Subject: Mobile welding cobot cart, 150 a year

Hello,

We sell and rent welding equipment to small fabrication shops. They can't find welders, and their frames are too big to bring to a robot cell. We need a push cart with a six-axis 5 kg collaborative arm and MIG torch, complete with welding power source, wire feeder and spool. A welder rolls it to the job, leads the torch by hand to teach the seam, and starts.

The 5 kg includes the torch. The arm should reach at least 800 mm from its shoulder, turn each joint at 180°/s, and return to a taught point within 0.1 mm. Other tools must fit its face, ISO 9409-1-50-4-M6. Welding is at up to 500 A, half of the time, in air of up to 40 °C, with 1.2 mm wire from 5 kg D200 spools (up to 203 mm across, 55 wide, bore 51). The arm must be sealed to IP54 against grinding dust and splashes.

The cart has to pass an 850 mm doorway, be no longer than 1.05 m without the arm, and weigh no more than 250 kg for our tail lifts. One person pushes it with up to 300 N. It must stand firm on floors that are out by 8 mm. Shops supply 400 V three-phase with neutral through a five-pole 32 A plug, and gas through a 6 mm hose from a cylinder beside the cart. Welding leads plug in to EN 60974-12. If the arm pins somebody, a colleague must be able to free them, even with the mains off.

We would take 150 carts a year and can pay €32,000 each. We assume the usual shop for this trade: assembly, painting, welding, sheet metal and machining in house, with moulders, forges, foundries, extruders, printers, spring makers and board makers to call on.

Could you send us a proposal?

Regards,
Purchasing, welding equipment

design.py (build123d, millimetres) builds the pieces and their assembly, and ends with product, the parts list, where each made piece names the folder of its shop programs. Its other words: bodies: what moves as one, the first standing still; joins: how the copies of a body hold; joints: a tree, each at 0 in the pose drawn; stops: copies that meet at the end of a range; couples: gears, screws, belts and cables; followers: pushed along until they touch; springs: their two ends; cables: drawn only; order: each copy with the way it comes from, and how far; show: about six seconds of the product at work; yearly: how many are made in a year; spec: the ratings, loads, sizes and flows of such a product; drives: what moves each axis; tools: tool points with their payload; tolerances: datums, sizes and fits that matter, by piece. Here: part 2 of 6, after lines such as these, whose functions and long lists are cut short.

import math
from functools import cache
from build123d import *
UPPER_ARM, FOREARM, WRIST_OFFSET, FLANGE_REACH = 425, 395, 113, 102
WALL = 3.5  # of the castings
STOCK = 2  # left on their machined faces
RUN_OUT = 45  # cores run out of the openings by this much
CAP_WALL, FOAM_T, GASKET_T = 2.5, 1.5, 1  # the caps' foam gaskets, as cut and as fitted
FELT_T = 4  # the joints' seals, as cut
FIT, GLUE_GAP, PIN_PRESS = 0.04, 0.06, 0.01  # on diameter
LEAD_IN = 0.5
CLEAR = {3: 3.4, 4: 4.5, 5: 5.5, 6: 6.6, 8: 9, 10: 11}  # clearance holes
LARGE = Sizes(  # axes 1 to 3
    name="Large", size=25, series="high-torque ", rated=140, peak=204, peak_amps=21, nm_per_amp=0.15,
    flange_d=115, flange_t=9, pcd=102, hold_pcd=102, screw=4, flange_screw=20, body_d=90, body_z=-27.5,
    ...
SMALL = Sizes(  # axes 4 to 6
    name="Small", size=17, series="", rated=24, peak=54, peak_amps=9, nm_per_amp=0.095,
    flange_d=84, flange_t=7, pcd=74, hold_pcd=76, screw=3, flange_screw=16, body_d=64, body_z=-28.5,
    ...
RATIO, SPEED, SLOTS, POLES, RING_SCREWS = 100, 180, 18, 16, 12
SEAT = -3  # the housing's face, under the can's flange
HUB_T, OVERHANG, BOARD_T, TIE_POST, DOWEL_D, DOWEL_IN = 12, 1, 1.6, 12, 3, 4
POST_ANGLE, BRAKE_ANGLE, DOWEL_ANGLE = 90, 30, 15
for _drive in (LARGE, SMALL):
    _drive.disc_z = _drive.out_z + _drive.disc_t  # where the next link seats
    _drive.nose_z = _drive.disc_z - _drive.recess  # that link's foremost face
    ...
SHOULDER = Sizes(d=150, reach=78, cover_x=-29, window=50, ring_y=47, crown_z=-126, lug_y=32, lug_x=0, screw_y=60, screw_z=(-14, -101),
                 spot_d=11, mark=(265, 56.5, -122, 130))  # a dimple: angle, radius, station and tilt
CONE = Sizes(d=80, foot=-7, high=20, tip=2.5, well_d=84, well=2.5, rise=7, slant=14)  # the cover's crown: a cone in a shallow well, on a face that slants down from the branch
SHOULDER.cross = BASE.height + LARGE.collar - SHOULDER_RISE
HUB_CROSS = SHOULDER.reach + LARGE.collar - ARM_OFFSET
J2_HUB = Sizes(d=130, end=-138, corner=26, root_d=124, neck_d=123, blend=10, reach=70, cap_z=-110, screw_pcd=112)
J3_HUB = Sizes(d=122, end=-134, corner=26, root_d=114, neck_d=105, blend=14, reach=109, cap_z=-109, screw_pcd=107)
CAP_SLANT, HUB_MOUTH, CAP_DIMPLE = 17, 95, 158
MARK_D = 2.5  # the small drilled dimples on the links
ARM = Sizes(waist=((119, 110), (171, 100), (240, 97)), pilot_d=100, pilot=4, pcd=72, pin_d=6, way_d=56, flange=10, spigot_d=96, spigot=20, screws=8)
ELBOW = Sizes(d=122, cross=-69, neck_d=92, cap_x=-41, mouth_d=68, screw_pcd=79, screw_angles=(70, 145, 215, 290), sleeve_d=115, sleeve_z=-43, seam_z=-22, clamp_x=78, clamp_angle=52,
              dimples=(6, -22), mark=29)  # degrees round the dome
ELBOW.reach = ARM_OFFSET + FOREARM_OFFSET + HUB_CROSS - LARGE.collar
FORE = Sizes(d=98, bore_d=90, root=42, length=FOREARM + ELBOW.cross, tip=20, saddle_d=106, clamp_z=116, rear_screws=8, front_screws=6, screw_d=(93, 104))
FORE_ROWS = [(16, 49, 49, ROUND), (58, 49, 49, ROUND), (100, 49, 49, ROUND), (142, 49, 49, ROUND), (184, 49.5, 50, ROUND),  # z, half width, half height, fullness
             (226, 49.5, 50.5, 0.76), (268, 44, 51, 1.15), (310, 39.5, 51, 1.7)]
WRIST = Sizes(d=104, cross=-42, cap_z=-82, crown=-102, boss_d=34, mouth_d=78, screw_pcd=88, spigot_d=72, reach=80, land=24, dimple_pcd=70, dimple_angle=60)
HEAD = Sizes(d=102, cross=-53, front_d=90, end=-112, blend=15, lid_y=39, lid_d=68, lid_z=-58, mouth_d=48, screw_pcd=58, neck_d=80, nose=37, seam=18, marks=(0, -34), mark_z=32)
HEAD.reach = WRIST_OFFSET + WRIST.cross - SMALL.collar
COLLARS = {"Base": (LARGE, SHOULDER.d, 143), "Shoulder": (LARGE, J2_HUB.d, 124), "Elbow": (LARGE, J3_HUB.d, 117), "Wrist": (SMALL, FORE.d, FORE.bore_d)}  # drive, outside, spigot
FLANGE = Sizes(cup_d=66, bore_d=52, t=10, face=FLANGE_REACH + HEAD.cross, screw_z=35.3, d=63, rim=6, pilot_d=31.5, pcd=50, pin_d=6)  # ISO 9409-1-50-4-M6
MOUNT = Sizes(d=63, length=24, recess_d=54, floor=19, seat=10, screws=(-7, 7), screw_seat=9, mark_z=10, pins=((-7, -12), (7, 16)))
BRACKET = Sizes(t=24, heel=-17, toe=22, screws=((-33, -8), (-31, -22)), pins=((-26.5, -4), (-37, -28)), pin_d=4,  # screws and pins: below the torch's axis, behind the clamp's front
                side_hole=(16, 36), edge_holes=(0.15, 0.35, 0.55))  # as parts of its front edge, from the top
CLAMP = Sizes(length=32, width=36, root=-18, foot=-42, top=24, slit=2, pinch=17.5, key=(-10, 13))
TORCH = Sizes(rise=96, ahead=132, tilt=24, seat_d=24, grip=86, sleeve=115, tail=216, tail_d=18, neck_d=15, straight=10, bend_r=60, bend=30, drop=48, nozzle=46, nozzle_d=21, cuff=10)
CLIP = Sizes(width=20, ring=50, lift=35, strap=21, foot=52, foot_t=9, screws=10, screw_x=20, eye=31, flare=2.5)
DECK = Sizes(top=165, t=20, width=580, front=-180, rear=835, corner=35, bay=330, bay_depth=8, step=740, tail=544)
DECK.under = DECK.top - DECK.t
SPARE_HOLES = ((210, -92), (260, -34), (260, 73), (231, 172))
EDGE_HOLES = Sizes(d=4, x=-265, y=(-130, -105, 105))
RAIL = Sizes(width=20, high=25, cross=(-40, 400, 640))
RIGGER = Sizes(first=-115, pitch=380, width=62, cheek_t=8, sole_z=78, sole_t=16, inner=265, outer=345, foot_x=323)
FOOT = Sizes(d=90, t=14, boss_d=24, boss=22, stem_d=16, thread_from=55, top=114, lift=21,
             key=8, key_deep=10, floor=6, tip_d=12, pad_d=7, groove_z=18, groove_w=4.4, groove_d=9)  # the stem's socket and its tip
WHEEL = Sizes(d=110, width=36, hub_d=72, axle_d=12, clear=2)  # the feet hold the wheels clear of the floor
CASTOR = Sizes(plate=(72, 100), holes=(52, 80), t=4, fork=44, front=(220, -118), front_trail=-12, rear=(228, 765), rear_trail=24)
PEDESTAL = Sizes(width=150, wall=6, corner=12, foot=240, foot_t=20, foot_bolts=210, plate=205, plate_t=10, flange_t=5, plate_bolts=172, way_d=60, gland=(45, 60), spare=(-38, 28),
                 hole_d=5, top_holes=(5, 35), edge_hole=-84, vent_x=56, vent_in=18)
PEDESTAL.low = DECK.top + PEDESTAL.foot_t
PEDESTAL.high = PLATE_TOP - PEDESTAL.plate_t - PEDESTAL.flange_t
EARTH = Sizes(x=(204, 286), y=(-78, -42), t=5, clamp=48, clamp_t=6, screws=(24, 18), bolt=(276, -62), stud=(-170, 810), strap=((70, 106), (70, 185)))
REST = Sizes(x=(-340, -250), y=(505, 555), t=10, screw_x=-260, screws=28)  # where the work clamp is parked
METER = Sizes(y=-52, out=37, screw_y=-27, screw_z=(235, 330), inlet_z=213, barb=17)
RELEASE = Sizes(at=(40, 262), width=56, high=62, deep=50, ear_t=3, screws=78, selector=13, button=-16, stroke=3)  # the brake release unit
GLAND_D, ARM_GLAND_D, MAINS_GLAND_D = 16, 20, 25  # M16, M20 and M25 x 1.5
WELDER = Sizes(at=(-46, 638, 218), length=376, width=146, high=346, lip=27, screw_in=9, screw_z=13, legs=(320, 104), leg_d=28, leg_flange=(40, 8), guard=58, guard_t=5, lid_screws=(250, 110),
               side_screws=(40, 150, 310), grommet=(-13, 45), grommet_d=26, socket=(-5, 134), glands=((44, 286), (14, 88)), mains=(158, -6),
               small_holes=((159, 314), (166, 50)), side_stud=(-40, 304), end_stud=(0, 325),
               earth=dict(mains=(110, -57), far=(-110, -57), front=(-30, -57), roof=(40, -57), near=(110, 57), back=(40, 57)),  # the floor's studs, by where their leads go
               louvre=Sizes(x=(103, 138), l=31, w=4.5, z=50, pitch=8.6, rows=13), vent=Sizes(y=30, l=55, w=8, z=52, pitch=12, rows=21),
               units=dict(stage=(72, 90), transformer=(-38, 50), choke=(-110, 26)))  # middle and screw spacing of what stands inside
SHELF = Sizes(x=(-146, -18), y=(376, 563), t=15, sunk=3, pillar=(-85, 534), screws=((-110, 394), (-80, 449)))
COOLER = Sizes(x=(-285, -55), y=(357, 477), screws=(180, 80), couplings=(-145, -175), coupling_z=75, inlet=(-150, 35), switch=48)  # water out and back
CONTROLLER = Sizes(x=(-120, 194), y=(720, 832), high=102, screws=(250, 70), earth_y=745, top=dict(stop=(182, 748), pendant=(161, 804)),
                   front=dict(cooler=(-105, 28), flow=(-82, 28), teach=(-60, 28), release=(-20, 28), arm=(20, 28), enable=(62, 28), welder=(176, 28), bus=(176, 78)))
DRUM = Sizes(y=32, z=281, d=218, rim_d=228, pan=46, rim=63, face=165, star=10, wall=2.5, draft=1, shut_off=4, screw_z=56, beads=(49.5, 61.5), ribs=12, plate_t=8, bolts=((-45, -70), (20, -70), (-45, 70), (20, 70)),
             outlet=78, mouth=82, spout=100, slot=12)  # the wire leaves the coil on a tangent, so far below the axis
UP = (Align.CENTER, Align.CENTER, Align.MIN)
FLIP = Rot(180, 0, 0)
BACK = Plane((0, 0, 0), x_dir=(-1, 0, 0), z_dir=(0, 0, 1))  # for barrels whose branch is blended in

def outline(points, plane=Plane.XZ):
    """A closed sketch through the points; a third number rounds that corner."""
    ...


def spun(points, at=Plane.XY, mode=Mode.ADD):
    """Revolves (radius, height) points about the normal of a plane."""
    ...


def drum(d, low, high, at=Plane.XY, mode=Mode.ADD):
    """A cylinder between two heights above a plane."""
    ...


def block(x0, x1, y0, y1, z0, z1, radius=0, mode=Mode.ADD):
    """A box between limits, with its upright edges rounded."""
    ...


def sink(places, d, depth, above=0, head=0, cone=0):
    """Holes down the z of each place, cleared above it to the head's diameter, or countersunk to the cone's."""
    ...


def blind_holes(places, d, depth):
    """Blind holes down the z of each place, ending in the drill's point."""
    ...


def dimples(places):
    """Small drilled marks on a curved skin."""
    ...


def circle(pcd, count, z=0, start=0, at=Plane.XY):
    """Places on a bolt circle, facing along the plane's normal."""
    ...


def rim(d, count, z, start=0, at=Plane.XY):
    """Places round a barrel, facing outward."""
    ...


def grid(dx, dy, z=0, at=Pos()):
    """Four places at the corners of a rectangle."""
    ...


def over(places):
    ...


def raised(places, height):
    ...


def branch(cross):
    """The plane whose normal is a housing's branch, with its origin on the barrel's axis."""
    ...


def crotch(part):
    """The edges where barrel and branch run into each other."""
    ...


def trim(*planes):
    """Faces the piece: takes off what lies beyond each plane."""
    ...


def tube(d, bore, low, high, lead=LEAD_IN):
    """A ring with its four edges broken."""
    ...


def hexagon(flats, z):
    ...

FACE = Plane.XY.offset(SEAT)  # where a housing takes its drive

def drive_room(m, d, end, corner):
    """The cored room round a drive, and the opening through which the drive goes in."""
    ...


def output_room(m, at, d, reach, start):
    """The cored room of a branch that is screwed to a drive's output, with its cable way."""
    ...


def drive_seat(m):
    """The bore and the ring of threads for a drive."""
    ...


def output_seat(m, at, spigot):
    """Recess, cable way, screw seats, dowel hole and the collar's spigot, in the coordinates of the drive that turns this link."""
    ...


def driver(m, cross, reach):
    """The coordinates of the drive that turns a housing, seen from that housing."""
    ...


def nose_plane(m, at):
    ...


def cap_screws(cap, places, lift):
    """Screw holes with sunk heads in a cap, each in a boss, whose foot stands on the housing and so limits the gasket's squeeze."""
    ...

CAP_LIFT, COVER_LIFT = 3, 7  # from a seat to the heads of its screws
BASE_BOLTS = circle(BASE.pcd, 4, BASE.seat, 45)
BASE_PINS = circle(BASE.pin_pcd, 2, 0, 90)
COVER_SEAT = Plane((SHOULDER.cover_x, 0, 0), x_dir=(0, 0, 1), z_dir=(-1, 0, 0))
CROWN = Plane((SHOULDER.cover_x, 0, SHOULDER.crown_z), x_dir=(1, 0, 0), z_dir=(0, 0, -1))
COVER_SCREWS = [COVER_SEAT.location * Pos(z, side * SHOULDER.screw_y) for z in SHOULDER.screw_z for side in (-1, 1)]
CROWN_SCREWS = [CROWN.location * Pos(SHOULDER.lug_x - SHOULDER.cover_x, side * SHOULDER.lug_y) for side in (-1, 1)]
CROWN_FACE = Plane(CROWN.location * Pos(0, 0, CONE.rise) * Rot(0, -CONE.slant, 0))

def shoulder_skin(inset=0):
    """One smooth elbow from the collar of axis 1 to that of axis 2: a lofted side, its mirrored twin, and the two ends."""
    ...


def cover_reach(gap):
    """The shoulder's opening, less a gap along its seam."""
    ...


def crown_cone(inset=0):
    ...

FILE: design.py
def make_shoulder_cover():
    s = SHOULDER
    with BuildPart() as room:
        add(shoulder_skin(CAP_WALL))
        trim(Plane(COVER_SEAT.origin, z_dir=-COVER_SEAT.z_dir), FACE.offset(-CAP_WALL))
        drum(CONE.well_d - 2, -1, CONE.high, CROWN)
        trim(CROWN_FACE.offset(-CONE.well - CAP_WALL))
        crown_cone(CAP_WALL + 1)
        drum(LARGE.flange_d + 2, SEAT - LARGE.ring_t - 4, 1)
        with Locations(*COVER_SCREWS, *CROWN_SCREWS):  # bosses
            Cylinder(4.8, 40, align=UP, mode=Mode.SUBTRACT)
    with BuildPart() as cover:
        add(shoulder_skin())
        trim(FACE, CROWN_FACE)
        drum(CONE.well_d, -CONE.well, 1, CROWN_FACE, Mode.SUBTRACT)
        crown_cone()
        add(cover_reach(GASKET_T), mode=Mode.INTERSECT)
        add(room.part, mode=Mode.SUBTRACT)
        with Locations(*COVER_SCREWS, *CROWN_SCREWS):  # their feet limit the seal's squeeze
            Cylinder(3, GASKET_T + 0.5, align=UP)
        for places, lift in ((COVER_SCREWS, COVER_LIFT), (CROWN_SCREWS, CAP_LIFT)):
            sink(raised(places, lift), CLEAR[3], lift, above=40, head=6.2)
        for z in s.screw_z:  # a spot face round each screw, and two dimples in the middle of the side
            for side in (-1, 1):
                sink(rim(s.d, 1, z, 180 + side * math.degrees(math.asin(2 * s.screw_y / s.d))), s.spot_d, 1, above=1)
            drum(6, s.d / 2 + s.cover_x - 1, s.d, Plane(COVER_SEAT.location * Pos(z, 0)), Mode.SUBTRACT)
    return cover.part


# ---- the two hubs of the upper arm, which hold drives 2 and 3
HUB_BRANCH = branch(HUB_CROSS)
ARM_PIN = circle(ARM.pcd, 1, J2_HUB.reach - ARM.pilot, 90)[0]  # keeps axes 2 and 3 parallel


def hub_seat(hub):
    """The cap's seat slants, so that the cap covers the outer corner."""
    return Plane(Pos(0, 0, hub.cap_z) * Rot(0, 180 + CAP_SLANT, 0))


def hub_screws(hub):
    seat = hub_seat(hub)
    on_seat = [Vector(p.position.X, p.position.Y, hub.cap_z - p.position.X * math.tan(math.radians(CAP_SLANT))) for p in circle(hub.screw_pcd, 4, 0, 45)]
    return [Plane(p, x_dir=seat.x_dir, z_dir=seat.z_dir).location for p in on_seat]


def hub_barrel(hub, inset=0):
    spun([(0, 30), (hub.d / 2 - inset, 30), (hub.d / 2 - inset, hub.end + inset, hub.corner - inset), (0, hub.end + inset)], BACK)


@cache
def hub_skin(hub):
    end = hub.reach + 30
    with BuildPart() as skin:
        hub_barrel(hub)
        spun([(0, 0), (hub.root_d / 2, 0), ((hub.root_d + (hub.neck_d - hub.root_d) * end / hub.reach) / 2, end), (0, end)], HUB_BRANCH)
        fillet(crotch(skin.part), hub.blend)
    return skin.part


@cache
def hub_room(hub):
    with BuildPart() as room:
        drive_room(LARGE, hub.d, hub.end + WALL, hub.corner - WALL)
        if hub is J2_HUB:
            top, way = hub.reach - 13, ARM.way_d / 2
            spun([(0, 1), (hub.root_d / 2 - 13, 1), (hub.root_d / 2 - 13, top, 6), (way, top), (way, hub.reach + RUN_OUT), (0, hub.reach + RUN_OUT)], HUB_BRANCH)
        else:
            way, top = ARM.spigot_d / 2 - STOCK - 1, hub.reach - ARM.spigot
            spun([(0, 1), (hub.root_d / 2 - 6, 1), (hub.neck_d / 2 - 3, top - 8), (way, top - 3), (way, hub.reach + RUN_OUT), (0, hub.reach + RUN_OUT)], HUB_BRANCH)
        trim(hub_seat(hub).offset(-8))
        drum(HUB_MOUTH, hub.end - 25, -60)
    return room.part


def hub_faces(hub):
    return [FACE, HUB_BRANCH.offset(hub.reach), hub_seat(hub)]


def make_hub_housing(hub):
    with BuildPart() as housing:
        add(hub_skin(hub))
        add(hub_room(hub), mode=Mode.SUBTRACT)
        trim(*hub_faces(hub))
        drive_seat(LARGE)
        sink(hub_screws(hub), 3, 7)
        d, depth = (ARM.pilot_d, ARM.pilot) if hub is J2_HUB else (ARM.spigot_d, ARM.spigot + 0.5)
        spun([(0, 0), (d / 2 + LEAD_IN, 0), (d / 2, -LEAD_IN), (d / 2, -depth), (0, -depth)], HUB_BRANCH.offset(hub.reach), Mode.SUBTRACT)
        if hub is J2_HUB:
            sink(circle(ARM.pcd, ARM.screws, hub.reach - ARM.pilot, 22.5, HUB_BRANCH), 5, 11)
            sink([HUB_BRANCH.location * ARM_PIN], ARM.pin_d, 11)
        else:
            sink(SPIGOT_SCREWS, CLEAR[4], 6, cone=9)
    return housing.part


SPIGOT_SCREWS = rim(J3_HUB.neck_d + 0.4, ARM.screws, J3_HUB.reach - ARM.spigot / 2, 22.5, HUB_BRANCH)


@cache
def make_hub_cap(hub):
    seat = hub_seat(hub).offset(GASKET_T)
    with BuildPart() as solid:
        hub_barrel(hub)
        split(bisect_by=seat)
    with BuildPart() as room:
        hub_barrel(hub, CAP_WALL)
        split(bisect_by=seat.offset(CAP_WALL))
        drum(HUB_MOUTH, hub.cap_z - 19, -60)
    with BuildPart() as cap:
        add(solid.part)
        add(room.part, mode=Mode.SUBTRACT)
        cap_screws(solid.part, hub_screws(hub), CAP_LIFT)
        if hub is J2_HUB:
            for side in (-1, 1):
                sink(rim(hub.d, 1, hub.end + hub.corner + 7, side * CAP_DIMPLE), 6, 1, above=1)
    return cap.part


# ---- upper arm: z is the height above axis 2
ARM_TOP = UPPER_ARM - J3_HUB.reach
ARM_SCREWS = circle(ARM.pcd, ARM.screws, J2_HUB.reach - ARM.pilot + ARM.flange, 22.5)


def waisted(inset, before, after):
    """Revolves the upper arm's waisted line, with the straight-sided ends that come before and after it."""
    line = [(d / 2 - inset, z) for z, d in ((J2_HUB.reach, J2_HUB.neck_d), *ARM.waist, (ARM_TOP, J3_HUB.neck_d))]
    with BuildSketch(Plane.XZ) as section:
        with BuildLine():
            Spline(line)
            Polyline([line[-1], *after, *before, line[0]])
        make_face()
    revolve(section.sketch, Axis.Z)


@cache
def upper_arm_skin():
    low, high = J2_HUB.reach - 12, ARM_TOP + ARM.spigot + 10
    with BuildPart() as skin:
        waisted(0, [(0, low), (J2_HUB.neck_d / 2, low)], [(J3_HUB.neck_d / 2, ARM_TOP + 2), (ARM.spigot_d / 2 + STOCK, ARM_TOP + 5), (ARM.spigot_d / 2 + STOCK, high), (0, high)])
    return skin.part


@cache
def upper_arm_room():
    floor, mouth = J2_HUB.reach - ARM.pilot + ARM.flange + 1.5, ARM.spigot_d / 2 - 6
    with BuildPart() as room:
        waisted(WALL, [(0, J2_HUB.reach)], [(0, ARM_TOP)])
        spun([(0, floor), (ARM.pilot_d / 2 + 2, floor), (ARM.pilot_d / 2 + 8, floor + 6), (ARM.pilot_d / 2 + 8, ARM_TOP - 24), (mouth, ARM_TOP - 4), (0, ARM_TOP - 4)], mode=Mode.INTERSECT)
        drum(2 * mouth, ARM_TOP - 12, ARM_TOP + ARM.spigot + RUN_OUT)
        drum(ARM.way_d - 2 * STOCK, J2_HUB.reach - RUN_OUT, floor + 1)
    return room.part


ARM_FACES = [Plane(Pos(0, 0, J2_HUB.reach - ARM.pilot) * FLIP), Plane.XY.offset(ARM_TOP + ARM.spigot)]


def make_upper_arm():
    low, pilot, spigot, c = J2_HUB.reach - ARM.pilot, (ARM.pilot_d - FIT) / 2, (ARM.spigot_d - FIT) / 2, LEAD_IN
    with BuildPart() as arm:
        add(upper_arm_skin())
        add(upper_arm_room(), mode=Mode.SUBTRACT)
        trim(*ARM_FACES)
        spun([(pilot - c, low), (pilot + 15, low), (pilot + 15, J2_HUB.reach + 0.2), (pilot, J2_HUB.reach + 0.2), (pilot, low + c)], mode=Mode.SUBTRACT)
        spun([(spigot, ARM_TOP), (spigot + 12, ARM_TOP), (spigot + 12, ARM_TOP + ARM.spigot), (spigot - c, ARM_TOP + ARM.spigot), (spigot, ARM_TOP + ARM.spigot - c)], mode=Mode.SUBTRACT)
        drum(ARM.way_d, low, low + ARM.flange, mode=Mode.SUBTRACT)
        drum(ARM.pcd + 10, low + ARM.flange, low + ARM.flange + 4, mode=Mode.SUBTRACT)
        sink(ARM_SCREWS, CLEAR[5], ARM.flange)
        sink(over([ARM_PIN]), ARM.pin_d + 0.02, ARM.flange)
        sink(rim(ARM.spigot_d, ARM.screws, ARM_TOP + ARM.spigot / 2, 22.5), 4, 7)
    return arm.part


# ---- elbow: screwed to the output of drive 3; holds drive 4
ELBOW_DRIVE = driver(LARGE, ELBOW.cross, ELBOW.reach)
ELBOW_BRANCH = branch(ELBOW.cross)
ELBOW_SEAT = Plane((ELBOW.cap_x, 0, ELBOW.cross), x_dir=(0, 0, 1), z_dir=(-1, 0, 0))
ELBOW_SCREWS = [circle(ELBOW.screw_pcd, 1, 0, angle, ELBOW_SEAT)[0] for angle in ELBOW.screw_angles]
ELBOW_FACES = [FACE, nose_plane(LARGE, ELBOW_DRIVE), ELBOW_SEAT]
ELBOW_CLIP = Pos(ELBOW.clamp_x, 0, ELBOW.cross) * Rot(90 + ELBOW.clamp_angle, 0, 0) * Rot(0, 0, 90)


def elbow_barrel(inset=0, end=ELBOW.reach + 12):
    r = ELBOW.d / 2 - inset
    with BuildSketch(Plane((0, 0, ELBOW.cross), x_dir=(1, 0, 0), z_dir=(0, -1, 0))) as section:
        with BuildLine():
            CenterArc((0, 0), r, 180, 90)
            Polyline((0, -r), (end, -r), (end, 0), (-r, 0))
        make_face()
    revolve(section.sketch, Axis(ELBOW_BRANCH.origin, ELBOW_BRANCH.z_dir))


@cache
def elbow_skin():
    with BuildPart() as skin:
        elbow_barrel()
        drum(ELBOW.neck_d, ELBOW.cross, 10)
    return skin.part


@cache
def elbow_room():
    with BuildPart() as room:
        elbow_barrel(WALL, 20)
        output_room(LARGE, ELBOW_BRANCH, ELBOW.d, ELBOW.reach, 10)
        drive_room(SMALL, ELBOW.neck_d, ELBOW.cross, 5)
        trim(ELBOW_SEAT.offset(-5.5))
        drum(ELBOW.mouth_d, -20, RUN_OUT - 10, ELBOW_SEAT)
        clip_pad(ELBOW_CLIP, ELBOW.d)
    return room.part


def clip_screws(at, d):
    """The two screws of a hose clip that stands on a barrel whose axis is the y of its place."""
    return [at * Pos(0, side * CLIP.screws / 2, d / 2) for side in (-1, 1)]


def clip_pad(at, d):
    """Thickens the wall under a clip"""
    with Locations(at * Pos(0, 0, d / 2 + 23) * Rot(0, 90, 0) * Rot(0, 0, 180)):
        Sphere(30, mode=Mode.SUBTRACT)


def make_elbow_housing():
    with BuildPart() as housing:
        add(elbow_skin())
        add(elbow_room(), mode=Mode.SUBTRACT)
        trim(*ELBOW_FACES)
        drive_seat(SMALL)
        output_seat(LARGE, ELBOW_DRIVE, COLLARS["Elbow"][2])
        sink(ELBOW_SCREWS, 3, 5.5)
        sink(clip_screws(ELBOW_CLIP, ELBOW.d), 3, 9)
        dimples(rim(ELBOW.d, 1, ELBOW.cross, 270 - ELBOW.mark))
    return housing.part


@cache
def make_elbow_cap():
    seat = ELBOW_SEAT.offset(GASKET_T)
    with BuildPart() as solid:
        elbow_barrel()
        split(bisect_by=seat)
    with BuildPart() as cap:
        add(solid.part)
        spun([(0, 0), (ELBOW.mouth_d / 2, 0), (ELBOW.mouth_d / 2, 4), (18, 14, 30), (0, 15.5)], seat, Mode.SUBTRACT)
        cap_screws(solid.part, ELBOW_SCREWS, CAP_LIFT)
        sink([Pos(0, 0, ELBOW.cross) * Rot(0, angle - 90, 0) * Pos(0, 0, ELBOW.d / 2) for angle in ELBOW.dimples], 4, 1, above=1)
    return cap.part


def make_elbow_sleeve():
    """Fairs the forearm's collar into the elbow."""
    with BuildPart() as barrel:
        elbow_barrel(-0.2)
    with BuildPart() as sleeve:
        spun([(ELBOW.neck_d / 2 + 0.08, SEAT), (FORE.d / 2, SEAT), (FORE.d / 2 + 3, ELBOW.seam_z, 60), (ELBOW.sleeve_d / 2, ELBOW.sleeve_z + 7), (ELBOW.sleeve_d / 2, ELBOW.sleeve_z),
              (ELBOW.neck_d / 2 + 0.08, ELBOW.sleeve_z)])
        add(barrel.part, mode=Mode.SUBTRACT)
        add(tube(ELBOW.sleeve_d, FORE.d + 5, ELBOW.seam_z - 0.5, ELBOW.seam_z + 0.5, 0), mode=Mode.SUBTRACT)
    return sleeve.part


# ---- forearm: in the coordinates of drive 4; axis 5 lies along x
FORE_END = FORE.length - WRIST.reach  # where the wrist's spigot bottoms
FORE_SADDLE = Plane((0, 0, FORE.length), x_dir=(0, 0, -1), z_dir=(1, 0, 0))
FORE_FACES = [Plane(Pos(0, 0, SMALL.collar) * FLIP)]
ROOT_Z = (SMALL.collar + FORE.root) / 2 + 1
FORE_CLIPS = [Pos(0, 0, FORE.clamp_z) * Rot(90 * side, 0, 0) for side in (1, -1)]


def oval(z, wide, high, fullness):
    """A section of the forearm: four conic arcs."""
    ends = [(wide, 0), (0, high), (-wide, 0), (0, -high), (wide, 0)]
    with BuildSketch(Plane.XY.offset(z)) as section:
        with BuildLine():
            for a, b in zip(ends, ends[1:]):
                Bezier(a, (a[0] + b[0], a[1] + b[1]), b, weights=[1, fullness, 1])
        make_face()
    return section.sketch


def forearm_loft(inset):
    loft([oval(z, wide - inset, high - inset, fullness) for z, wide, high, fullness in FORE_ROWS])


@cache
def forearm_skin():
    with BuildPart() as skin:
        forearm_loft(0)
    return skin.part


@cache
def forearm_room():
    root, boss = FORE.bore_d / 2 - STOCK, WRIST.spigot_d / 2 - STOCK - 1
    front = FORE_END + WRIST.land + 1
    with BuildPart() as room:
        forearm_loft(WALL)
        spun([(0, FORE.root), (root - 1, FORE.root), (root + 12, FORE.root + 20), (root + 12, FORE_END - 22), (boss, FORE_END - 4), (boss, front),
              (root + 12, front + 6), (root + 12, FORE.length - FORE.tip - 6), (0, FORE.length - FORE.tip - 6)], mode=Mode.INTERSECT)
        drum(2 * root, SMALL.collar - RUN_OUT, FORE.root + 8)
        drum(FORE.saddle_d - 6, -75, 75, FORE_SADDLE)
        for at in FORE_CLIPS:
            clip_pad(at, FORE.d)
    return room.part


FRONT_SCREWS = [rim(FORE.screw_d[k % 3 > 0], 1, FORE_END + WRIST.land / 2, 60 * k)[0] for k in range(FORE.front_screws)]


def make_forearm():
    c, bore, seat = LEAD_IN, FORE.bore_d / 2, WRIST.spigot_d / 2
    with BuildPart() as forearm:
        add(forearm_skin())
        add(forearm_room(), mode=Mode.SUBTRACT)
        trim(*FORE_FACES, Plane.XY.offset(FORE.length - FORE.tip))
        spun([(0, SMALL.collar), (bore + c, SMALL.collar), (bore, SMALL.collar + c), (bore, FORE.root), (0, FORE.root)], mode=Mode.SUBTRACT)
        drum(2 * seat, FORE_END, FORE.length, mode=Mode.SUBTRACT)
        drum(FORE.saddle_d, -FORE.d / 2, FORE.d / 2, FORE_SADDLE, Mode.SUBTRACT)
        sink(rim(FORE.d, FORE.rear_screws, ROOT_Z, 22.5), CLEAR[4], 6, cone=9)
        for place in FRONT_SCREWS:
            sink([place], CLEAR[4], math.hypot(place.position.X, place.position.Y) - seat + 1, cone=9)
        sink([place for at in FORE_CLIPS for place in clip_screws(at, FORE.d)], 3, 9, above=1)
    return forearm.part


def output_cup(d, bore, top):
    """A turned cup that is screwed to the output of a small drive."""
    m, c, r = SMALL, LEAD_IN, d / 2
    spun([(m.way_d / 2, m.disc_z), (m.out_d / 2, m.disc_z), (m.out_d / 2, m.nose_z + c), (m.out_d / 2 + c, m.nose_z), (r - c, m.nose_z), (r, m.nose_z + c),
          (r, top - c), (r - c, top), (bore / 2 + c, top), (bore / 2, top - c), (bore / 2, m.head_z), (m.way_d / 2, m.head_z)])
    sink(circle(m.out_pcd, RING_SCREWS, m.head_z), CLEAR[m.out_thread], m.floor)
    sink(circle(m.out_pcd, 1, m.head_z, DOWEL_ANGLE), DOWEL_D + 0.02, m.floor)


def make_forearm_root():
    """Joins the forearm to the output of drive 4"""
    with BuildPart() as root:
        output_cup(FORE.bore_d - GLUE_GAP, FORE.bore_d - 13, FORE.root)
        sink(rim(FORE.bore_d, FORE.rear_screws, ROOT_Z, 22.5), 4, 8)
    return root.part


# ---- wrist: holds drive 5
WRIST_BRANCH = branch(WRIST.cross)
WRIST_SEAT = Plane(Pos(0, 0, WRIST.cap_z) * Rot(0, 180, 0))
WRIST_SCREWS = circle(WRIST.screw_pcd, 4, 0, 45, WRIST_SEAT)
WRIST_FACES = [FACE, WRIST_BRANCH.offset(WRIST.reach), WRIST_SEAT]


@cache
def wrist_skin():
    r, spigot, land = WRIST.d / 2, WRIST.spigot_d / 2, WRIST.reach - WRIST.land
    with BuildPart() as skin:
        spun([(0, 10), (FORE.d / 2 + 0.5, 10), (FORE.d / 2 + 0.5, SEAT), (r, SEAT - 5, 6), (r, WRIST.cap_z - 10), (0, WRIST.cap_z - 10)])
        spun([(0, 0), (spigot - 2, 0), (spigot - 2, land - 2), (spigot + STOCK, land + 2), (spigot + STOCK, WRIST.reach + 10), (0, WRIST.reach + 10)], WRIST_BRANCH)
    return skin.part


@cache
def wrist_room():
    with BuildPart() as room:
        drive_room(SMALL, WRIST.d, WRIST.cap_z + 7, 3)
        drum(WRIST.mouth_d, WRIST.cap_z - RUN_OUT, WRIST.cap_z + 10)
        drum(WRIST.spigot_d - 15, 0, WRIST.reach + RUN_OUT, WRIST_BRANCH)
    return room.part


def make_wrist_housing():
    spigot, c = (WRIST.spigot_d - FIT) / 2, LEAD_IN
    with BuildPart() as housing:
        add(wrist_skin())
        add(wrist_room(), mode=Mode.SUBTRACT)
        trim(*WRIST_FACES)
        drive_seat(SMALL)
        spun([(spigot - c, 0), (spigot + 5, 0), (spigot + 5, -WRIST.land - 1), (spigot, -WRIST.land - 1), (spigot, -c)], WRIST_BRANCH.offset(WRIST.reach), Mode.SUBTRACT)
        sink(rim(WRIST.spigot_d, FORE.front_screws, WRIST.reach - WRIST.land / 2, 0, WRIST_BRANCH), 4, 9)
        sink(WRIST_SCREWS, 3, 7)
    return housing.part


@cache
def make_wrist_cap():
    seat, r, high = WRIST_SEAT.offset(GASKET_T), WRIST.d / 2, WRIST.cap_z - WRIST.crown - GASKET_T
    with BuildPart() as solid:
        spun([(0, 0), (r, 0), (r - 4, high - 7, 11), (WRIST.boss_d / 2 + 2, high - 1.5), (WRIST.boss_d / 2 - 2, high - 1.5), (WRIST.boss_d / 2 - 2, high, 1), (0, high)], seat)
    with BuildPart() as cap:
        add(solid.part)
        spun([(0, 0), (r - 7, 0), (r - 8, high - 9, 6), (WRIST.boss_d / 2, high - 3.5), (0, high - 2)], seat, Mode.SUBTRACT)
        cap_screws(solid.part, WRIST_SCREWS, CAP_LIFT)
        with Locations(*[place * Pos(5, 0, CAP_LIFT) for place in WRIST_SCREWS]):  # the screws lie in notches that run out at the rim
            Box(10, 6, high, align=UP, mode=Mode.SUBTRACT)
        sink([circle(WRIST.dimple_pcd, 1, high - 4, 180 + side * WRIST.dimple_angle, seat)[0] for side in (-1, 1)], 6, 2, above=3)
    return cap.part


# ---- head: screwed to the output of drive 5; holds drive 6
HEAD_DRIVE = driver(SMALL, HEAD.cross, HEAD.reach)
HEAD_SEATS = [Plane((0, HEAD.lid_y, HEAD.lid_z), x_dir=(1, 0, 0), z_dir=(0, 1, 0)),
              Plane((-HEAD.lid_y, 0, HEAD.cross), x_dir=(0, 1, 0), z_dir=(-1, 0, 0))]  # the second, for the screws of axis 5
HEAD_SCREWS = circle(HEAD.screw_pcd, 4, 0, 45)
HEAD_FACES = [FACE, nose_plane(SMALL, HEAD_DRIVE)]


@cache
def head_skin(inset=0):
    r, front, neck = HEAD.d / 2 - inset, HEAD.front_d / 2 - inset, FORE.d / 2 - inset
    with BuildPart() as skin:
        spun([(0, 10), (front, 10), (front, SEAT - 4, 30), (r, HEAD.cross + 16, 80), (r, HEAD.end + inset, 44 - inset), (0, HEAD.end + inset)], BACK)
        spun([(0, 0), (neck - 5, 0), (neck, HEAD.reach), (neck, HEAD.reach + 23), (0, HEAD.reach + 23)], branch(HEAD.cross))
        if not inset:
            fillet(crotch(skin.part), HEAD.blend)
    return skin.part


@cache
def head_room():
    m = SMALL
    with BuildPart() as room:
        add(head_skin(WALL))
        trim(FACE.offset(-m.ring_t), *[seat.offset(-7) for seat in HEAD_SEATS], nose_plane(m, HEAD_DRIVE).offset(m.nose_z - m.head_z - 1.5))
        drum(m.can_d + 1, m.rear_z - 13, SEAT - m.ring_t)
        drum(m.can_d - 2 * STOCK, SEAT - m.ring_t - 1, RUN_OUT)
        drum(m.way_d - 2 * STOCK, 0, HEAD.reach + RUN_OUT, branch(HEAD.cross))
    return room.part


def make_head_housing():
    with BuildPart() as housing:
        add(head_skin())
        add(head_room(), mode=Mode.SUBTRACT)
        trim(*HEAD_FACES)
        drive_seat(SMALL)
        output_seat(SMALL, HEAD_DRIVE, COLLARS["Wrist"][2])
        for seat in HEAD_SEATS:
            drum(HEAD.lid_d, 0, 20, seat, Mode.SUBTRACT)
            drum(HEAD.mouth_d, -16, 0, seat, Mode.SUBTRACT)
            sink([seat.location * place for place in HEAD_SCREWS], 3, 7)
    return housing.part


@cache
def make_head_lid():
    seat = Plane.XY.offset(GASKET_T)
    with BuildPart() as solid:
        spun([(0, 0), (HEAD.lid_d / 2 - 0.4, 0), (HEAD.lid_d / 2 - 0.4, 7, 5), (14, 13, 50), (0, 13)], seat)
    with BuildPart() as lid:
        add(solid.part)
        spun([(0, 0), (HEAD.mouth_d / 2, 0), (HEAD.mouth_d / 2, 7, 3), (10, 10.5), (0, 10.5)], seat, Mode.SUBTRACT)
        cap_screws(solid.part, HEAD_SCREWS, CAP_LIFT)
    return lid.part


NOSE_SCREWS = rim(SMALL.flange_d + 6, 3, SMALL.flange_t / 2, 45)


def make_nose():
    """Covers the last reducer, and closes on the tool flange."""
    r, seat, neck, mouth = HEAD.front_d / 2, (SMALL.flange_d + GLUE_GAP) / 2, HEAD.neck_d / 2, FLANGE.cup_d / 2 + 0.5
    with BuildPart() as nose:
        spun([(seat + LEAD_IN, SEAT), (r, SEAT), (r, 7), (neck + 1, HEAD.seam), (neck, HEAD.seam), (neck, HEAD.nose, 4), (mouth, HEAD.nose), (mouth, HEAD.nose - 4),
              (neck - 3, HEAD.nose - 7), (neck - 3, HEAD.seam), (seat - 1, 10.5), (seat - 1, SMALL.flange_t), (seat, SMALL.flange_t), (seat, SEAT + LEAD_IN)])
        sink(NOSE_SCREWS, 3, 4)
        dimples([rim(HEAD.neck_d, 1, HEAD.mark_z, angle)[0] for angle in HEAD.marks])
    return nose.part


def make_nose_seal():
    """Oiled felt, which the flange's cup squeezes by a sixth"""
    return tube(HEAD.neck_d - 6.1, FLANGE.cup_d - 1.6, HEAD.nose - 7 - FELT_T, HEAD.nose - 7, 0)


def make_flange_cup():
    with BuildPart() as cup:
        output_cup(FLANGE.cup_d, FLANGE.bore_d, FLANGE.face - FLANGE.t)
        sink(rim(FLANGE.cup_d, 6, FLANGE.screw_z), CLEAR[3], 8, cone=6.8)
    return cup.part


def make_tool_flange():
    """Its face, at z = 0, is ISO 9409-1-50-4-M6: a tool centres on the rim, 63 h8, or in the recess, 31.5 H7."""
    f, c = FLANGE, LEAD_IN
    spigot, low, pilot, edge = (f.bore_d - FIT) / 2, SMALL.head_z + 3.5 - f.face, f.pilot_d / 2, (f.d - FIT) / 2
    with BuildPart() as flange:
        spun([(pilot + c, 0), (edge - c, 0), (edge, -c), (edge, -f.rim - c), (f.cup_d / 2, -f.rim - c), (f.cup_d / 2, -f.t), (spigot, -f.t), (spigot, low + c), (spigot - c, low),
              (spigot - 7, low), (spigot - 7, -f.t), (0, -f.t), (0, -6), (pilot, -6), (pilot, -c)])
        sink(circle(f.pcd, 4, 0, 45), 6, 9.2)
        sink(circle(f.pcd, 1), f.pin_d, 6)
        sink(rim(f.bore_d, 6, f.screw_z - f.face), 3, 8)
    return flange.part


# ================================================================ torch and hose clips
TORCH_AXIS = Pos(0, TORCH.rise, TORCH.ahead) * Rot(TORCH.tilt, 0, 0)  # on the tool flange; z points to the work
MOUNT_SCREWS = circle(FLANGE.pcd, 4, MOUNT.seat, 45)
FOOT_SCREWS = over([Pos(0, y, MOUNT.screw_seat) for y in MOUNT.screws])
FORK_SCREWS = [Pos(CLAMP.width / 2, y, z) * Rot(0, 90, 0) for y, z in BRACKET.screws]
FORK_PINS = [Pos(CLAMP.width / 2, y, z) * Rot(0, 90, 0) for y, z in BRACKET.pins]
FOOT_PINS = [Pos(*pin, MOUNT.floor) for pin in MOUNT.pins]
KEY_PIN = Pos(*CLAMP.key, -CLAMP.length)
PINCH_SCREW = Pos(7, CLAMP.pinch, -CLAMP.length / 2) * Rot(0, 90, 0)

def make_torch_mount():
    c, r, pilot = LEAD_IN, MOUNT.d / 2, (FLANGE.pilot_d - FIT) / 2
    with BuildPart() as mount:
        spun([(0, -4), (pilot - c, -4), (pilot, c - 4), (pilot, 0), (r - c, 0), (r, c), (r, MOUNT.length - c), (r - c, MOUNT.length),
              (MOUNT.recess_d / 2, MOUNT.length), (MOUNT.recess_d / 2, MOUNT.floor), (0, MOUNT.floor)])
        sink(MOUNT_SCREWS, CLEAR[6], MOUNT.seat, above=MOUNT.length, head=10.5)
        sink(FOOT_SCREWS, CLEAR[5], MOUNT.floor, above=15, head=9)
        sink(over(circle(FLANGE.pcd, 1)), FLANGE.pin_d + 0.02, 7)
        sink(FOOT_PINS, DOWEL_D, DOWEL_IN + 1)
        dimples(rim(MOUNT.d, 1, MOUNT.mark_z))
    return mount.part


def make_torch_bracket():
    def on_torch(y, z):
        point = (TORCH_AXIS * Pos(0, y, z)).position
        return point.Y, point.Z

    tongue = CLAMP.root - 4.5
    side = [(BRACKET.heel, MOUNT.floor), (BRACKET.toe, MOUNT.floor), (BRACKET.toe, MOUNT.floor + 6, 8), (*on_torch(-32, -CLAMP.length - 8), 8), on_torch(tongue, -CLAMP.length - 8), on_torch(tongue, 0),
            (*on_torch(-44, 0), 8), (BRACKET.heel, MOUNT.floor + 8, 8)]
    top, heel = (Vector(0, *corner[:2]) for corner in side[-2:])
    with BuildPart() as bracket:
        extrude(outline(side, Plane.YZ), BRACKET.t / 2, both=True)
        sink(over([Pos(0, y, MOUNT.floor) for y in MOUNT.screws]), 5, 13)
        sink([TORCH_AXIS * place for place in FORK_SCREWS], CLEAR[5], CLAMP.width)
        sink([TORCH_AXIS * place for place in FORK_PINS], BRACKET.pin_d + 0.02, CLAMP.width)
        blind_holes(over(FOOT_PINS), DOWEL_D + 0.02, DOWEL_IN + 1)
        blind_holes([Plane(top + (heel - top) * part, z_dir=(heel - top).cross(Vector(1, 0, 0))).location for part in BRACKET.edge_holes], MARK_D, 5)
        dimples([Pos(BRACKET.t / 2, *BRACKET.side_hole) * Rot(0, 90, 0)])
    return bracket.part


def make_torch_clamp():
    """A slit collar on a fork, which is pinned to the bracket. The torch butts on its rear face, where a pin sets its roll."""
    w, gap = CLAMP.width / 2, BRACKET.t / 2 + 0.05
    half = [(gap, CLAMP.root, 4.2), (gap, CLAMP.foot), (w, CLAMP.foot), (w, 11, 6), (w - 6, CLAMP.top, 4)]
    with BuildPart() as clamp:
        extrude(outline(half + [(-p[0], *p[1:]) for p in reversed(half)], Plane.XY), CLAMP.length, dir=(0, 0, -1))
        Hole(TORCH.seat_d / 2)
        block(-CLAMP.slit / 2, CLAMP.slit / 2, 0, CLAMP.top, -CLAMP.length, 0, mode=Mode.SUBTRACT)
        sink([PINCH_SCREW], CLEAR[5], 7, above=15, head=9)
        sink([PINCH_SCREW], 5, 30)
        sink(FORK_SCREWS, CLEAR[5], w)
        sink(FORK_SCREWS, 5, CLAMP.width)
        sink(FORK_PINS, BRACKET.pin_d, CLAMP.width)
        sink(over([KEY_PIN]), DOWEL_D, DOWEL_IN + 1)
    return clamp.part


def make_torch_body():
    grip = -CLAMP.length
    with BuildPart() as body:
        drum(TORCH.seat_d - FIT, grip, 4)
        extrude(outline([(-14, -14, 12), (14, -14, 12), (14, 19, 3), (-14, 19, 3)], Plane.XY.offset(grip)), TORCH.grip + grip, dir=(0, 0, -1))
        spun([(0, -TORCH.grip), (17, -TORCH.grip, 2), (17, -TORCH.grip - 8, 2), (0, -TORCH.grip - 8)])
        add(tube(36, 32.6, -TORCH.grip - 4.5, -TORCH.grip - 3.5, 0), mode=Mode.SUBTRACT)
        drum(14, -12, 4, mode=Mode.SUBTRACT)
        sink([KEY_PIN], DOWEL_D + 0.02, DOWEL_IN + 1)
    return body.part


def make_torch_button():
    """The teach button on the torch's back."""
    with BuildPart() as box:
        extrude(outline([(-9, 19), (9, 19), (8, 37, 3), (-8, 37, 3)], Plane.XY.offset(-46)), 32, dir=(0, 0, -1))
        sink([Pos(0, 28, -46)], 11, 1.5)
        drum(8, -47.5, -44.5, Plane((0, 28, 0)))
        sink([Pos(side * 8.5, 28, -72) * Rot(0, 90 * side, 0) for side in (-1, 1)], 2.5, 1, above=1)
    return box.part


def make_torch_tail():
    start = -TORCH.grip - 8
    with BuildPart() as tail:
        spun([(5, start), (13, start), (13, -TORCH.sleeve, 1.5), (TORCH.tail_d / 2, -TORCH.sleeve), (TORCH.tail_d / 2, -TORCH.tail), (5, -TORCH.tail)])
    return tail.part


NOZZLE = Pos(0, -TORCH.bend_r, TORCH.straight) * Rot(TORCH.bend, 0, 0) * Pos(0, TORCH.bend_r, TORCH.drop)  # the end of the neck


def make_torch_neck():
    with BuildPart() as neck:
        drum(14, -10, 4)
        drum(TORCH.neck_d, 4, TORCH.straight)
        revolve(neck.faces().sort_by(Axis.Z)[-1], Axis((0, -TORCH.bend_r, TORCH.straight), (1, 0, 0)), TORCH.bend)
        drum(TORCH.neck_d, -TORCH.drop, 0, Plane(NOZZLE))
    return neck.part


def make_insulator():
    return tube(TORCH.nozzle_d + 1, 8, 0, 20)


def make_nozzle():
    r, end = TORCH.nozzle_d / 2, 20 + TORCH.nozzle
    with BuildPart() as nozzle:
        spun([(r - 2, 20), (r, 20), (r, 26), (r - 0.6, 26.6), (r, 27.2), (r, 40), (r - 0.4, 40.4), (r, 40.8), (r, 46), (r - 2, end), (r - 3.2, end), (r - 2, 46)])
    return nozzle.part


def make_contact_tip():
    with BuildPart() as tip:
        spun([(0.7, 0), (4, 0), (4, 20), (5, 20), (5, 52), (2.5, 18 + TORCH.nozzle), (0.7, 18 + TORCH.nozzle)])
    return tip.part


def clip_eye(d, across):
    """The middle of a clip's eye; the hose runs along its y."""
    return Pos(0, 0, d / 2 + CLIP.lift) * Rot(0, 0, 90 * across)


STRAP_SCREWS = [Pos(side * CLIP.screw_x, 0, 4) for side in (-1, 1)]


def clip_foot(d):
    block(-CLIP.foot / 2, CLIP.foot / 2, -CLIP.width / 2 - 1, CLIP.width / 2 + 1, d / 2 - 8, d / 2 + CLIP.foot_t - 2, 4)
    drum(d + 0.1, -30, 30, Plane.XZ, Mode.SUBTRACT)


def hose_way(plane):
    """The eye, in which the hose slides; both mouths are flared."""
    r, end, flare = CLIP.eye / 2, CLIP.width / 2, CLIP.flare
    spun([(0, -end), (r + flare, -end), (r, 2 * flare - end, 6), (r, end - 2 * flare, 6), (r + flare, end), (0, end)], plane, Mode.SUBTRACT)


def make_hose_clip(d, across=False, eye=True):
    """Stands on a barrel of diameter d."""
    w, at = CLIP.ring / 2, Plane(clip_eye(d, across))
    with BuildPart() as clip:
        clip_foot(d)
        if eye:
            side = Plane(at.origin, x_dir=at.x_dir, z_dir=-at.y_dir)
            extrude(outline([(w, 0), (w, -CLIP.strap, 10), (9, -CLIP.strap), (9, 5 - CLIP.lift), (-9, 5 - CLIP.lift), (-9, -CLIP.strap), (-w, -CLIP.strap, 10), (-w, 0)], side), CLIP.width / 2, both=True)
            hose_way(side)
            sink([at.location * place * Pos(0, 0, -4) for place in STRAP_SCREWS], 2.3, 11)
            sink(rim(CLIP.ring, 2, -CLIP.strap / 3, 0, at), 7, 2)
        sink([place * Pos(0, 0, 3) for place in clip_screws(Pos(), d)], CLEAR[3], 4, above=CLIP.lift, head=6.2)
    return clip.part


def make_hose_strap():
    w = CLIP.ring / 2
    with BuildPart() as strap:
        extrude(outline([(w, 0), (w, CLIP.strap, 14), (-w, CLIP.strap, 14), (-w, 0)]), CLIP.width / 2, both=True)
        hose_way(Plane.XZ)
        sink(STRAP_SCREWS, 3.2, 4, above=CLIP.strap, head=6.4)
    return strap.part


def make_tapping_screw(d, length):
    with BuildPart() as screw:
        spun([(0, -length), (d / 2, d / 2 - length), (d / 2, 0), (0.96 * d, 0), (0.96 * d, 0.8 * d, 0.5 * d), (0, 0.8 * d)])
        with Locations((0, 0, 0.8 * d)):
            Box(d, 0.25 * d, 0.8 * d, mode=Mode.SUBTRACT)
            Box(0.25 * d, d, 0.8 * d, mode=Mode.SUBTRACT)
    return screw.part


# ================================================================ the cart
def middle(thing):
    return Pos(sum(thing.x) / 2, sum(thing.y) / 2)


def both(x, y, z=0):
    """A place on the right, and its twin on the left."""
    return [Pos(side * x, y, z) for side in (1, -1)]


def folded(line, t, radius, plane):
    """The section of a bent sheet. The line is its outer face, and it turns left by a right angle at each corner."""
    ways = [(Vector(b) - Vector(a)).normalized() for a, b in zip(line, line[1:])]
    lefts = [Vector(-w.Y, w.X) * t for w in ways]
    inner = [Vector(p) + shift for p, shift in zip(line, [lefts[0], *(a + b for a, b in zip(lefts, lefts[1:])), lefts[-1]])]

    def rounded(points, r):
        return [(p.X, p.Y, r) if 0 < k < len(points) - 1 else (p.X, p.Y) for k, p in enumerate(points)]

    return outline(rounded([Vector(p) for p in line], radius + t) + rounded(inner, radius)[::-1], plane)


def plate(x, y, t, corner=0, holes=()):
    """A flat plate between limits; holes: (places, diameter) pairs."""
    with BuildPart() as flat:
        block(*x, *y, 0, t, corner)
        for places, d in holes:
            sink([Pos(place.position.X, place.position.Y, t) for place in places], d, t)
    return flat.part


def about(size):
    return -size / 2, size / 2


LEGS = grid(*WELDER.legs, at=Pos(*WELDER.at[:2]))
COOLER_SCREWS = grid(*COOLER.screws, at=middle(COOLER))
CONTROLLER_SCREWS = grid(*CONTROLLER.screws, at=middle(CONTROLLER))
EARTH_SCREWS = grid(*EARTH.screws, at=Pos(EARTH.x[0] + EARTH.clamp / 2 + 2, sum(EARTH.y) / 2))
REST_SCREWS = [Pos(REST.screw_x, sum(REST.y) / 2 + y) for y in about(REST.screws)]
PEDESTAL_BOLTS = grid(PEDESTAL.foot_bolts, PEDESTAL.foot_bolts)
PLATE_BOLTS = grid(PEDESTAL.plate_bolts, PEDESTAL.plate_bolts)


def make_deck():
    d, w = DECK, DECK.width / 2
    half = [(d.bay / 2 - d.bay_depth, d.front + d.bay_depth), (d.bay / 2, d.front), (w - d.corner, d.front), (w, d.front + d.corner), (w, d.step),
            (d.tail / 2, d.step + w - d.tail / 2), (d.tail / 2, d.rear, 15)]
    holes = [([place for at in both(*CASTOR.rear) for place in grid(*CASTOR.holes, at=at)], 8), (PEDESTAL_BOLTS, 10), ([Pos(*EARTH.bolt)], 8),
             (EARTH_SCREWS + REST_SCREWS + [Pos(*EARTH.stud), Pos(*EARTH.strap[1])], 6),
             (COOLER_SCREWS + CONTROLLER_SCREWS, CLEAR[6]), (LEGS + [Pos(*SHELF.pillar)], CLEAR[8]), ([place for hole in SPARE_HOLES for place in both(*hole)], 11),
             ([Pos(EDGE_HOLES.x, y) for y in EDGE_HOLES.y], EDGE_HOLES.d)]
    with BuildPart() as deck:
        extrude(outline(half + [(-p[0], *p[1:]) for p in reversed(half)], Plane.XY), d.t, dir=(0, 0, 1))
        for places, size in holes:
            sink([Pos(0, 0, d.t) * place for place in places], size, d.t)
    return deck.part


def make_side_rail():
    return plate(about(RAIL.width), (DECK.front + DECK.corner - 5, DECK.step), RAIL.high)


def make_cross_rail():
    return plate(about(DECK.width - 2 * RAIL.width), about(RAIL.width), RAIL.high)


def make_castor_pad():
    return plate(about(CASTOR.plate[0]), about(CASTOR.plate[1]), DECK.t, 10, [(grid(*CASTOR.holes), 8)])


def make_rigger_cheek():
    """Hooks under the side rail; x is the distance from the cart's middle and y the height."""
    r, w, rail, sole = RIGGER, DECK.width / 2, DECK.under - RAIL.high, RIGGER.sole_z + RIGGER.sole_t
    with BuildPart() as cheek:
        extrude(outline([(r.inner, sole), (r.outer, sole), (r.outer, sole + 8), (w + 12, DECK.under + 7), (w, DECK.under + 7), (w, rail), (r.inner - 8, rail)], Plane.XY), r.cheek_t, dir=(0, 0, 1))
    return cheek.part


def make_rigger_sole():
    return plate((RIGGER.inner - RIGGER.foot_x, RIGGER.outer - RIGGER.foot_x), about(RIGGER.width), RIGGER.sole_t, 2, [([Pos()], FOOT.stem_d)])


FOOT_SCREW = rim(FOOT.boss_d, 1, FOOT.groove_z, 90)


def make_foot_disc():
    """Lies still on the floor while the stem turns in it. A set screw, which runs in the stem's groove, keeps it on."""
    f, tip = FOOT, FOOT.tip_d / 2
    with BuildPart() as disc:
        spun([(0, 0), (f.d / 2 - 1, 0), (f.d / 2, 1), (f.d / 2, f.t, 4), (f.boss_d / 2, f.t), (f.boss_d / 2, f.boss - 1), (f.boss_d / 2 - 1, f.boss), (tip, f.boss), (tip, f.floor), (0, f.floor)])
        sink(FOOT_SCREW, 4, f.boss_d / 2)
    return disc.part


def foot_stem_blank():
    f, r, tip, shoulder = FOOT, FOOT.stem_d / 2, FOOT.tip_d / 2 - 0.05, FOOT.boss + 0.5
    with BuildPart() as blank:
        spun([(0, f.floor), (f.pad_d / 2, f.floor), (tip, f.floor + 2), (tip, shoulder), (r, shoulder), (r, f.top - 1.5), (r - 1.5, f.top), (0, f.top)])
    return blank.part


def make_foot_stem():
    """A hexagon key winds it from above, clear of the outrigger's cheeks at any height. It bears on its greased tip: 1.2 N m lift 600 N."""
    f = FOOT
    with BuildPart() as stem:
        add(foot_stem_blank())
        add(tube(f.stem_d, f.groove_d, f.groove_z - f.groove_w / 2, f.groove_z + f.groove_w / 2, 0), mode=Mode.SUBTRACT)
        drum(f.key, f.top - f.key_deep - 3, f.top, mode=Mode.SUBTRACT)
        extrude(hexagon(f.key + 0.1, f.top), -f.key_deep, mode=Mode.SUBTRACT)
    return stem.part


AXLE_Z = WHEEL.d / 2 + WHEEL.clear
AXLE = Plane((0, 0, 0), x_dir=(0, 1, 0), z_dir=(1, 0, 0))


def castor_legs(top, trail, drop):
    half = CASTOR.fork / 2
    for x in (half, -half - CASTOR.t):
        extrude(outline([(-30, top), (30, top), (trail + 15, -drop - 16, 13), (trail - 15, -drop - 16, 13)], Plane.YZ.offset(x)), CASTOR.t, dir=(1, 0, 0))
        window = [(trail / 2 - 12, 48 - drop, 3), (trail / 2 + 12, 48 - drop, 3), (0.75 * trail + 6, 20 - drop, 5), (0.75 * trail - 6, 20 - drop, 5)]
        extrude(outline(window, Plane.YZ.offset(x)), CASTOR.t, dir=(1, 0, 0), mode=Mode.SUBTRACT)
    axle = Plane(Pos(0, trail, -drop) * AXLE.location)
    drum(WHEEL.axle_d, -half, half, axle)
    for side in (-1, 1):
        drum(22, side * (half + CASTOR.t), side * (half + CASTOR.t + 1.5), axle)
        extrude(axle.location * hexagon(17, side * (half + CASTOR.t)), 7, dir=axle.z_dir * side)


def castor_plate():
    block(*about(CASTOR.plate[0]), *about(CASTOR.plate[1]), -CASTOR.t, 0, 9)
    sink(grid(*CASTOR.holes), CLEAR[8], CASTOR.t)


def make_fixed_castor():
    with BuildPart() as castor:
        castor_plate()
        castor_legs(-CASTOR.t, CASTOR.front_trail, DECK.under - DECK.t - AXLE_Z)
    return castor.part


def make_swivel_plate():
    with BuildPart() as top:
        castor_plate()
        drum(64, -14, -CASTOR.t)
    return top.part


def make_swivel_fork():
    with BuildPart() as fork:
        drum(80, -20, -14.2)
        castor_legs(-20, CASTOR.rear_trail, DECK.under - AXLE_Z)
        block(*about(CASTOR.fork + 2), 12, 30, -30, -27)  # the brake's pedal
        block(-14, 14, 20, 84, -30, -27, 5)
    return fork.part


def make_wheel_centre():
    w, r = WHEEL.width / 2, WHEEL.hub_d / 2
    half = [(WHEEL.axle_d / 2 + 0.05, CASTOR.fork / 2 - 0.3), (13, CASTOR.fork / 2 - 0.3), (15, w - 7), (r - 5, w - 7), (r - 3, w - 1), (r, w - 1)]
    with BuildPart() as centre:
        spun(half + [(p[0], -p[1]) for p in reversed(half)])
    return centre.part


def make_tyre():
    w = WHEEL.width / 2
    with BuildPart() as tyre:
        spun([(WHEEL.hub_d / 2, -w), (WHEEL.d / 2, 1 - w, 8), (WHEEL.d / 2, w - 1, 8), (WHEEL.hub_d / 2, w)])
    return tyre.part


# ---- pedestal
DRUM_AXIS = Plane((PEDESTAL.width / 2, DRUM.y, DRUM.z), x_dir=(0, 1, 0), z_dir=(1, 0, 0))
METER_SCREWS = [Pos(-PEDESTAL.width / 2, METER.screw_y, z) * Rot(0, -90, 0) for z in METER.screw_z]
ARM_GLAND = Pos(PEDESTAL.gland[0], PEDESTAL.width / 2, PEDESTAL.low + PEDESTAL.gland[1]) * Rot(-90, 0, 0)
SPARE_ENTRY = Pos(PEDESTAL.width / 2, PEDESTAL.spare[0], PEDESTAL.low + PEDESTAL.spare[1]) * Rot(0, 90, 0)
RELEASE_SEAT = Plane((-PEDESTAL.width / 2, *RELEASE.at), x_dir=(0, -1, 0), z_dir=(-1, 0, 0)).location
RELEASE_SCREWS = [Pos(0, y) for y in about(RELEASE.screws)]
SELECTOR, RELEASE_BUTTON = (Pos(0, y, RELEASE.deep) for y in (RELEASE.selector, RELEASE.button))


def box_tube(width, wall, corner, low, high):
    block(*about(width), *about(width), low, high, corner)
    block(*about(width - 2 * wall), *about(width - 2 * wall), low, high, corner - wall, Mode.SUBTRACT)


def make_pedestal_tube():
    p = PEDESTAL
    with BuildPart() as column:
        box_tube(p.width, p.wall, p.corner, p.low, p.high)
        sink([DRUM_AXIS.location * Pos(*bolt) for bolt in DRUM.bolts], 6, p.wall)
        sink(METER_SCREWS + [RELEASE_SEAT * place for place in RELEASE_SCREWS], 5, p.wall)
        sink([Pos(p.vent_x, -p.width / 2, z) * Rot(90, 0, 0) for z in (p.low + p.vent_in, p.high - p.vent_in)], 4, p.wall)
        sink([ARM_GLAND], ARM_GLAND_D, p.wall)
        sink([SPARE_ENTRY], GLAND_D, p.wall)
    return column.part


def make_pedestal_foot():
    p = PEDESTAL
    holes = [(PEDESTAL_BOLTS, CLEAR[10]), ([Pos()], 2 * p.way_d), ([Pos(*EARTH.strap[0])], 6), ([Pos(x, -p.foot_bolts / 2) for x in p.top_holes], p.hole_d)]
    with BuildPart() as foot:
        add(plate(about(p.foot), about(p.foot), p.foot_t, 10, holes))
        blind_holes([Pos(p.edge_hole, -p.foot / 2, p.foot_t / 2) * Rot(90, 0, 0)], p.hole_d, 6)
    return foot.part


def make_pedestal_flange():
    p = PEDESTAL
    with BuildPart() as flange:
        add(plate(about(p.plate), about(p.plate), p.flange_t, 6, [(PLATE_BOLTS, CLEAR[10])]))
        block(*about(p.width - 20), *about(p.width - 20), 0, p.flange_t, 6, Mode.SUBTRACT)
    return flange.part


def make_arm_plate():
    p = PEDESTAL
    return plate(about(p.plate), about(p.plate), p.plate_t, 6, [(PLATE_BOLTS, CLEAR[10]), (BASE_BOLTS, 8), (BASE_PINS[:1], 6), (BASE_PINS[1:], 4), ([Pos()], p.way_d)])


def make_flowmeter():
    """Its back lies on the pedestal's side, at x = 0."""
    at = Plane((-METER.out, METER.y, 0))
    with BuildPart() as meter:
        block(-4, 0, METER.y - 8, METER.screw_y + 9, METER.screw_z[0] - 20, METER.screw_z[1] + 12)
        spun([(0, DECK.top + 28), (4, DECK.top + 28), (4, 222), (7, 224), (7, 272), (11, 274), (11, 314), (0, 314)], at)
        drum(12, 0, 11, NEEDLE)
        drum(9, 0, 13, Plane(Pos(0, 0, -62) * NEEDLE.location))
        for z in (222, 292):
            block(-METER.out, -4, METER.y - 5, METER.y + 5, z, z + 14)
        sink([Pos(PEDESTAL.width / 2 - 4, 0, 0) * place for place in METER_SCREWS], CLEAR[5], 4)
    return meter.part


def make_gas_inlet():
    """A banjo on the meter's stem. Its tail takes a 6 mm hose from the cylinder, which stands off the cart; it points to the rear, 28 over the pedestal's foot."""
    at, end = Plane((-METER.out, METER.y, METER.inlet_z)), 9 + METER.barb
    barbs = [(r, z) for start in range(end - 15, end, 5) for r, z in ((3, start), (3.5, start), (3, start + 4))]
    with BuildPart() as inlet:
        drum(12, -6, 6, at)
        spun([(0, 0), (4.5, 0), (4.5, 9), (3, 9), *barbs, (3, end), (2, end), (2, 9), (0, 9)], Plane(at.origin, x_dir=(1, 0, 0), z_dir=(0, 1, 0)))
        drum(8, -6, 6, at, Mode.SUBTRACT)
    return inlet.part


def make_flowmeter_cap():
    with BuildPart() as cap:
        spun([(0, 314), (9, 314), (9, 324, 2), (0, 324)], Plane((-METER.out, METER.y, 0)))
    return cap.part


NEEDLE = Plane((-METER.out, METER.y, 292), x_dir=(1, 0, 0), z_dir=(0, -1, 0))


def make_gas_valve():
    with BuildPart() as valve:
        spun([(0, 11), (6, 11), (6, 15), (12, 15), (12, 23, 2), (5, 23), (5, 26), (0, 26)], NEEDLE)
    return valve.part


def make_release_box():
    """With its own battery it opens the brake of the chosen axis while its button is held, with or without mains"""
    r = RELEASE
    with BuildPart() as box:
        block(*about(r.width), *about(r.high), 0, r.deep, 4)
        add(plate(about(20), about(r.screws + 14), r.ear_t, 4, [(RELEASE_SCREWS, CLEAR[5])]))
        drum(22, 0, 8, Plane(RELEASE_BUTTON))  # a guard against knocks
        drum(14.2, 0, 8, Plane(RELEASE_BUTTON), Mode.SUBTRACT)
        sink([SELECTOR], 6.1, 8)
        drum(12, r.width / 2, r.width / 2 + 8, Plane((0, 0, r.deep / 2), x_dir=(0, 1, 0), z_dir=(-1, 0, 0)))  # cord grip
    return box.part


def make_release_selector():
    """Off, and axes 1 to 6"""
    with BuildPart() as knob:
        spun([(0, -7.9), (3, -7.9), (3, 0.1), (11, 0.1), (11, 4, 1), (0, 4)])
        block(-3, 3, -10, 10, 4, 14, 2)
    return knob.part


def make_release_button():
    with BuildPart() as button:
        spun([(0, RELEASE.stroke), (7, RELEASE.stroke), (7, 8, 1), (0, 8)])
    return button.part
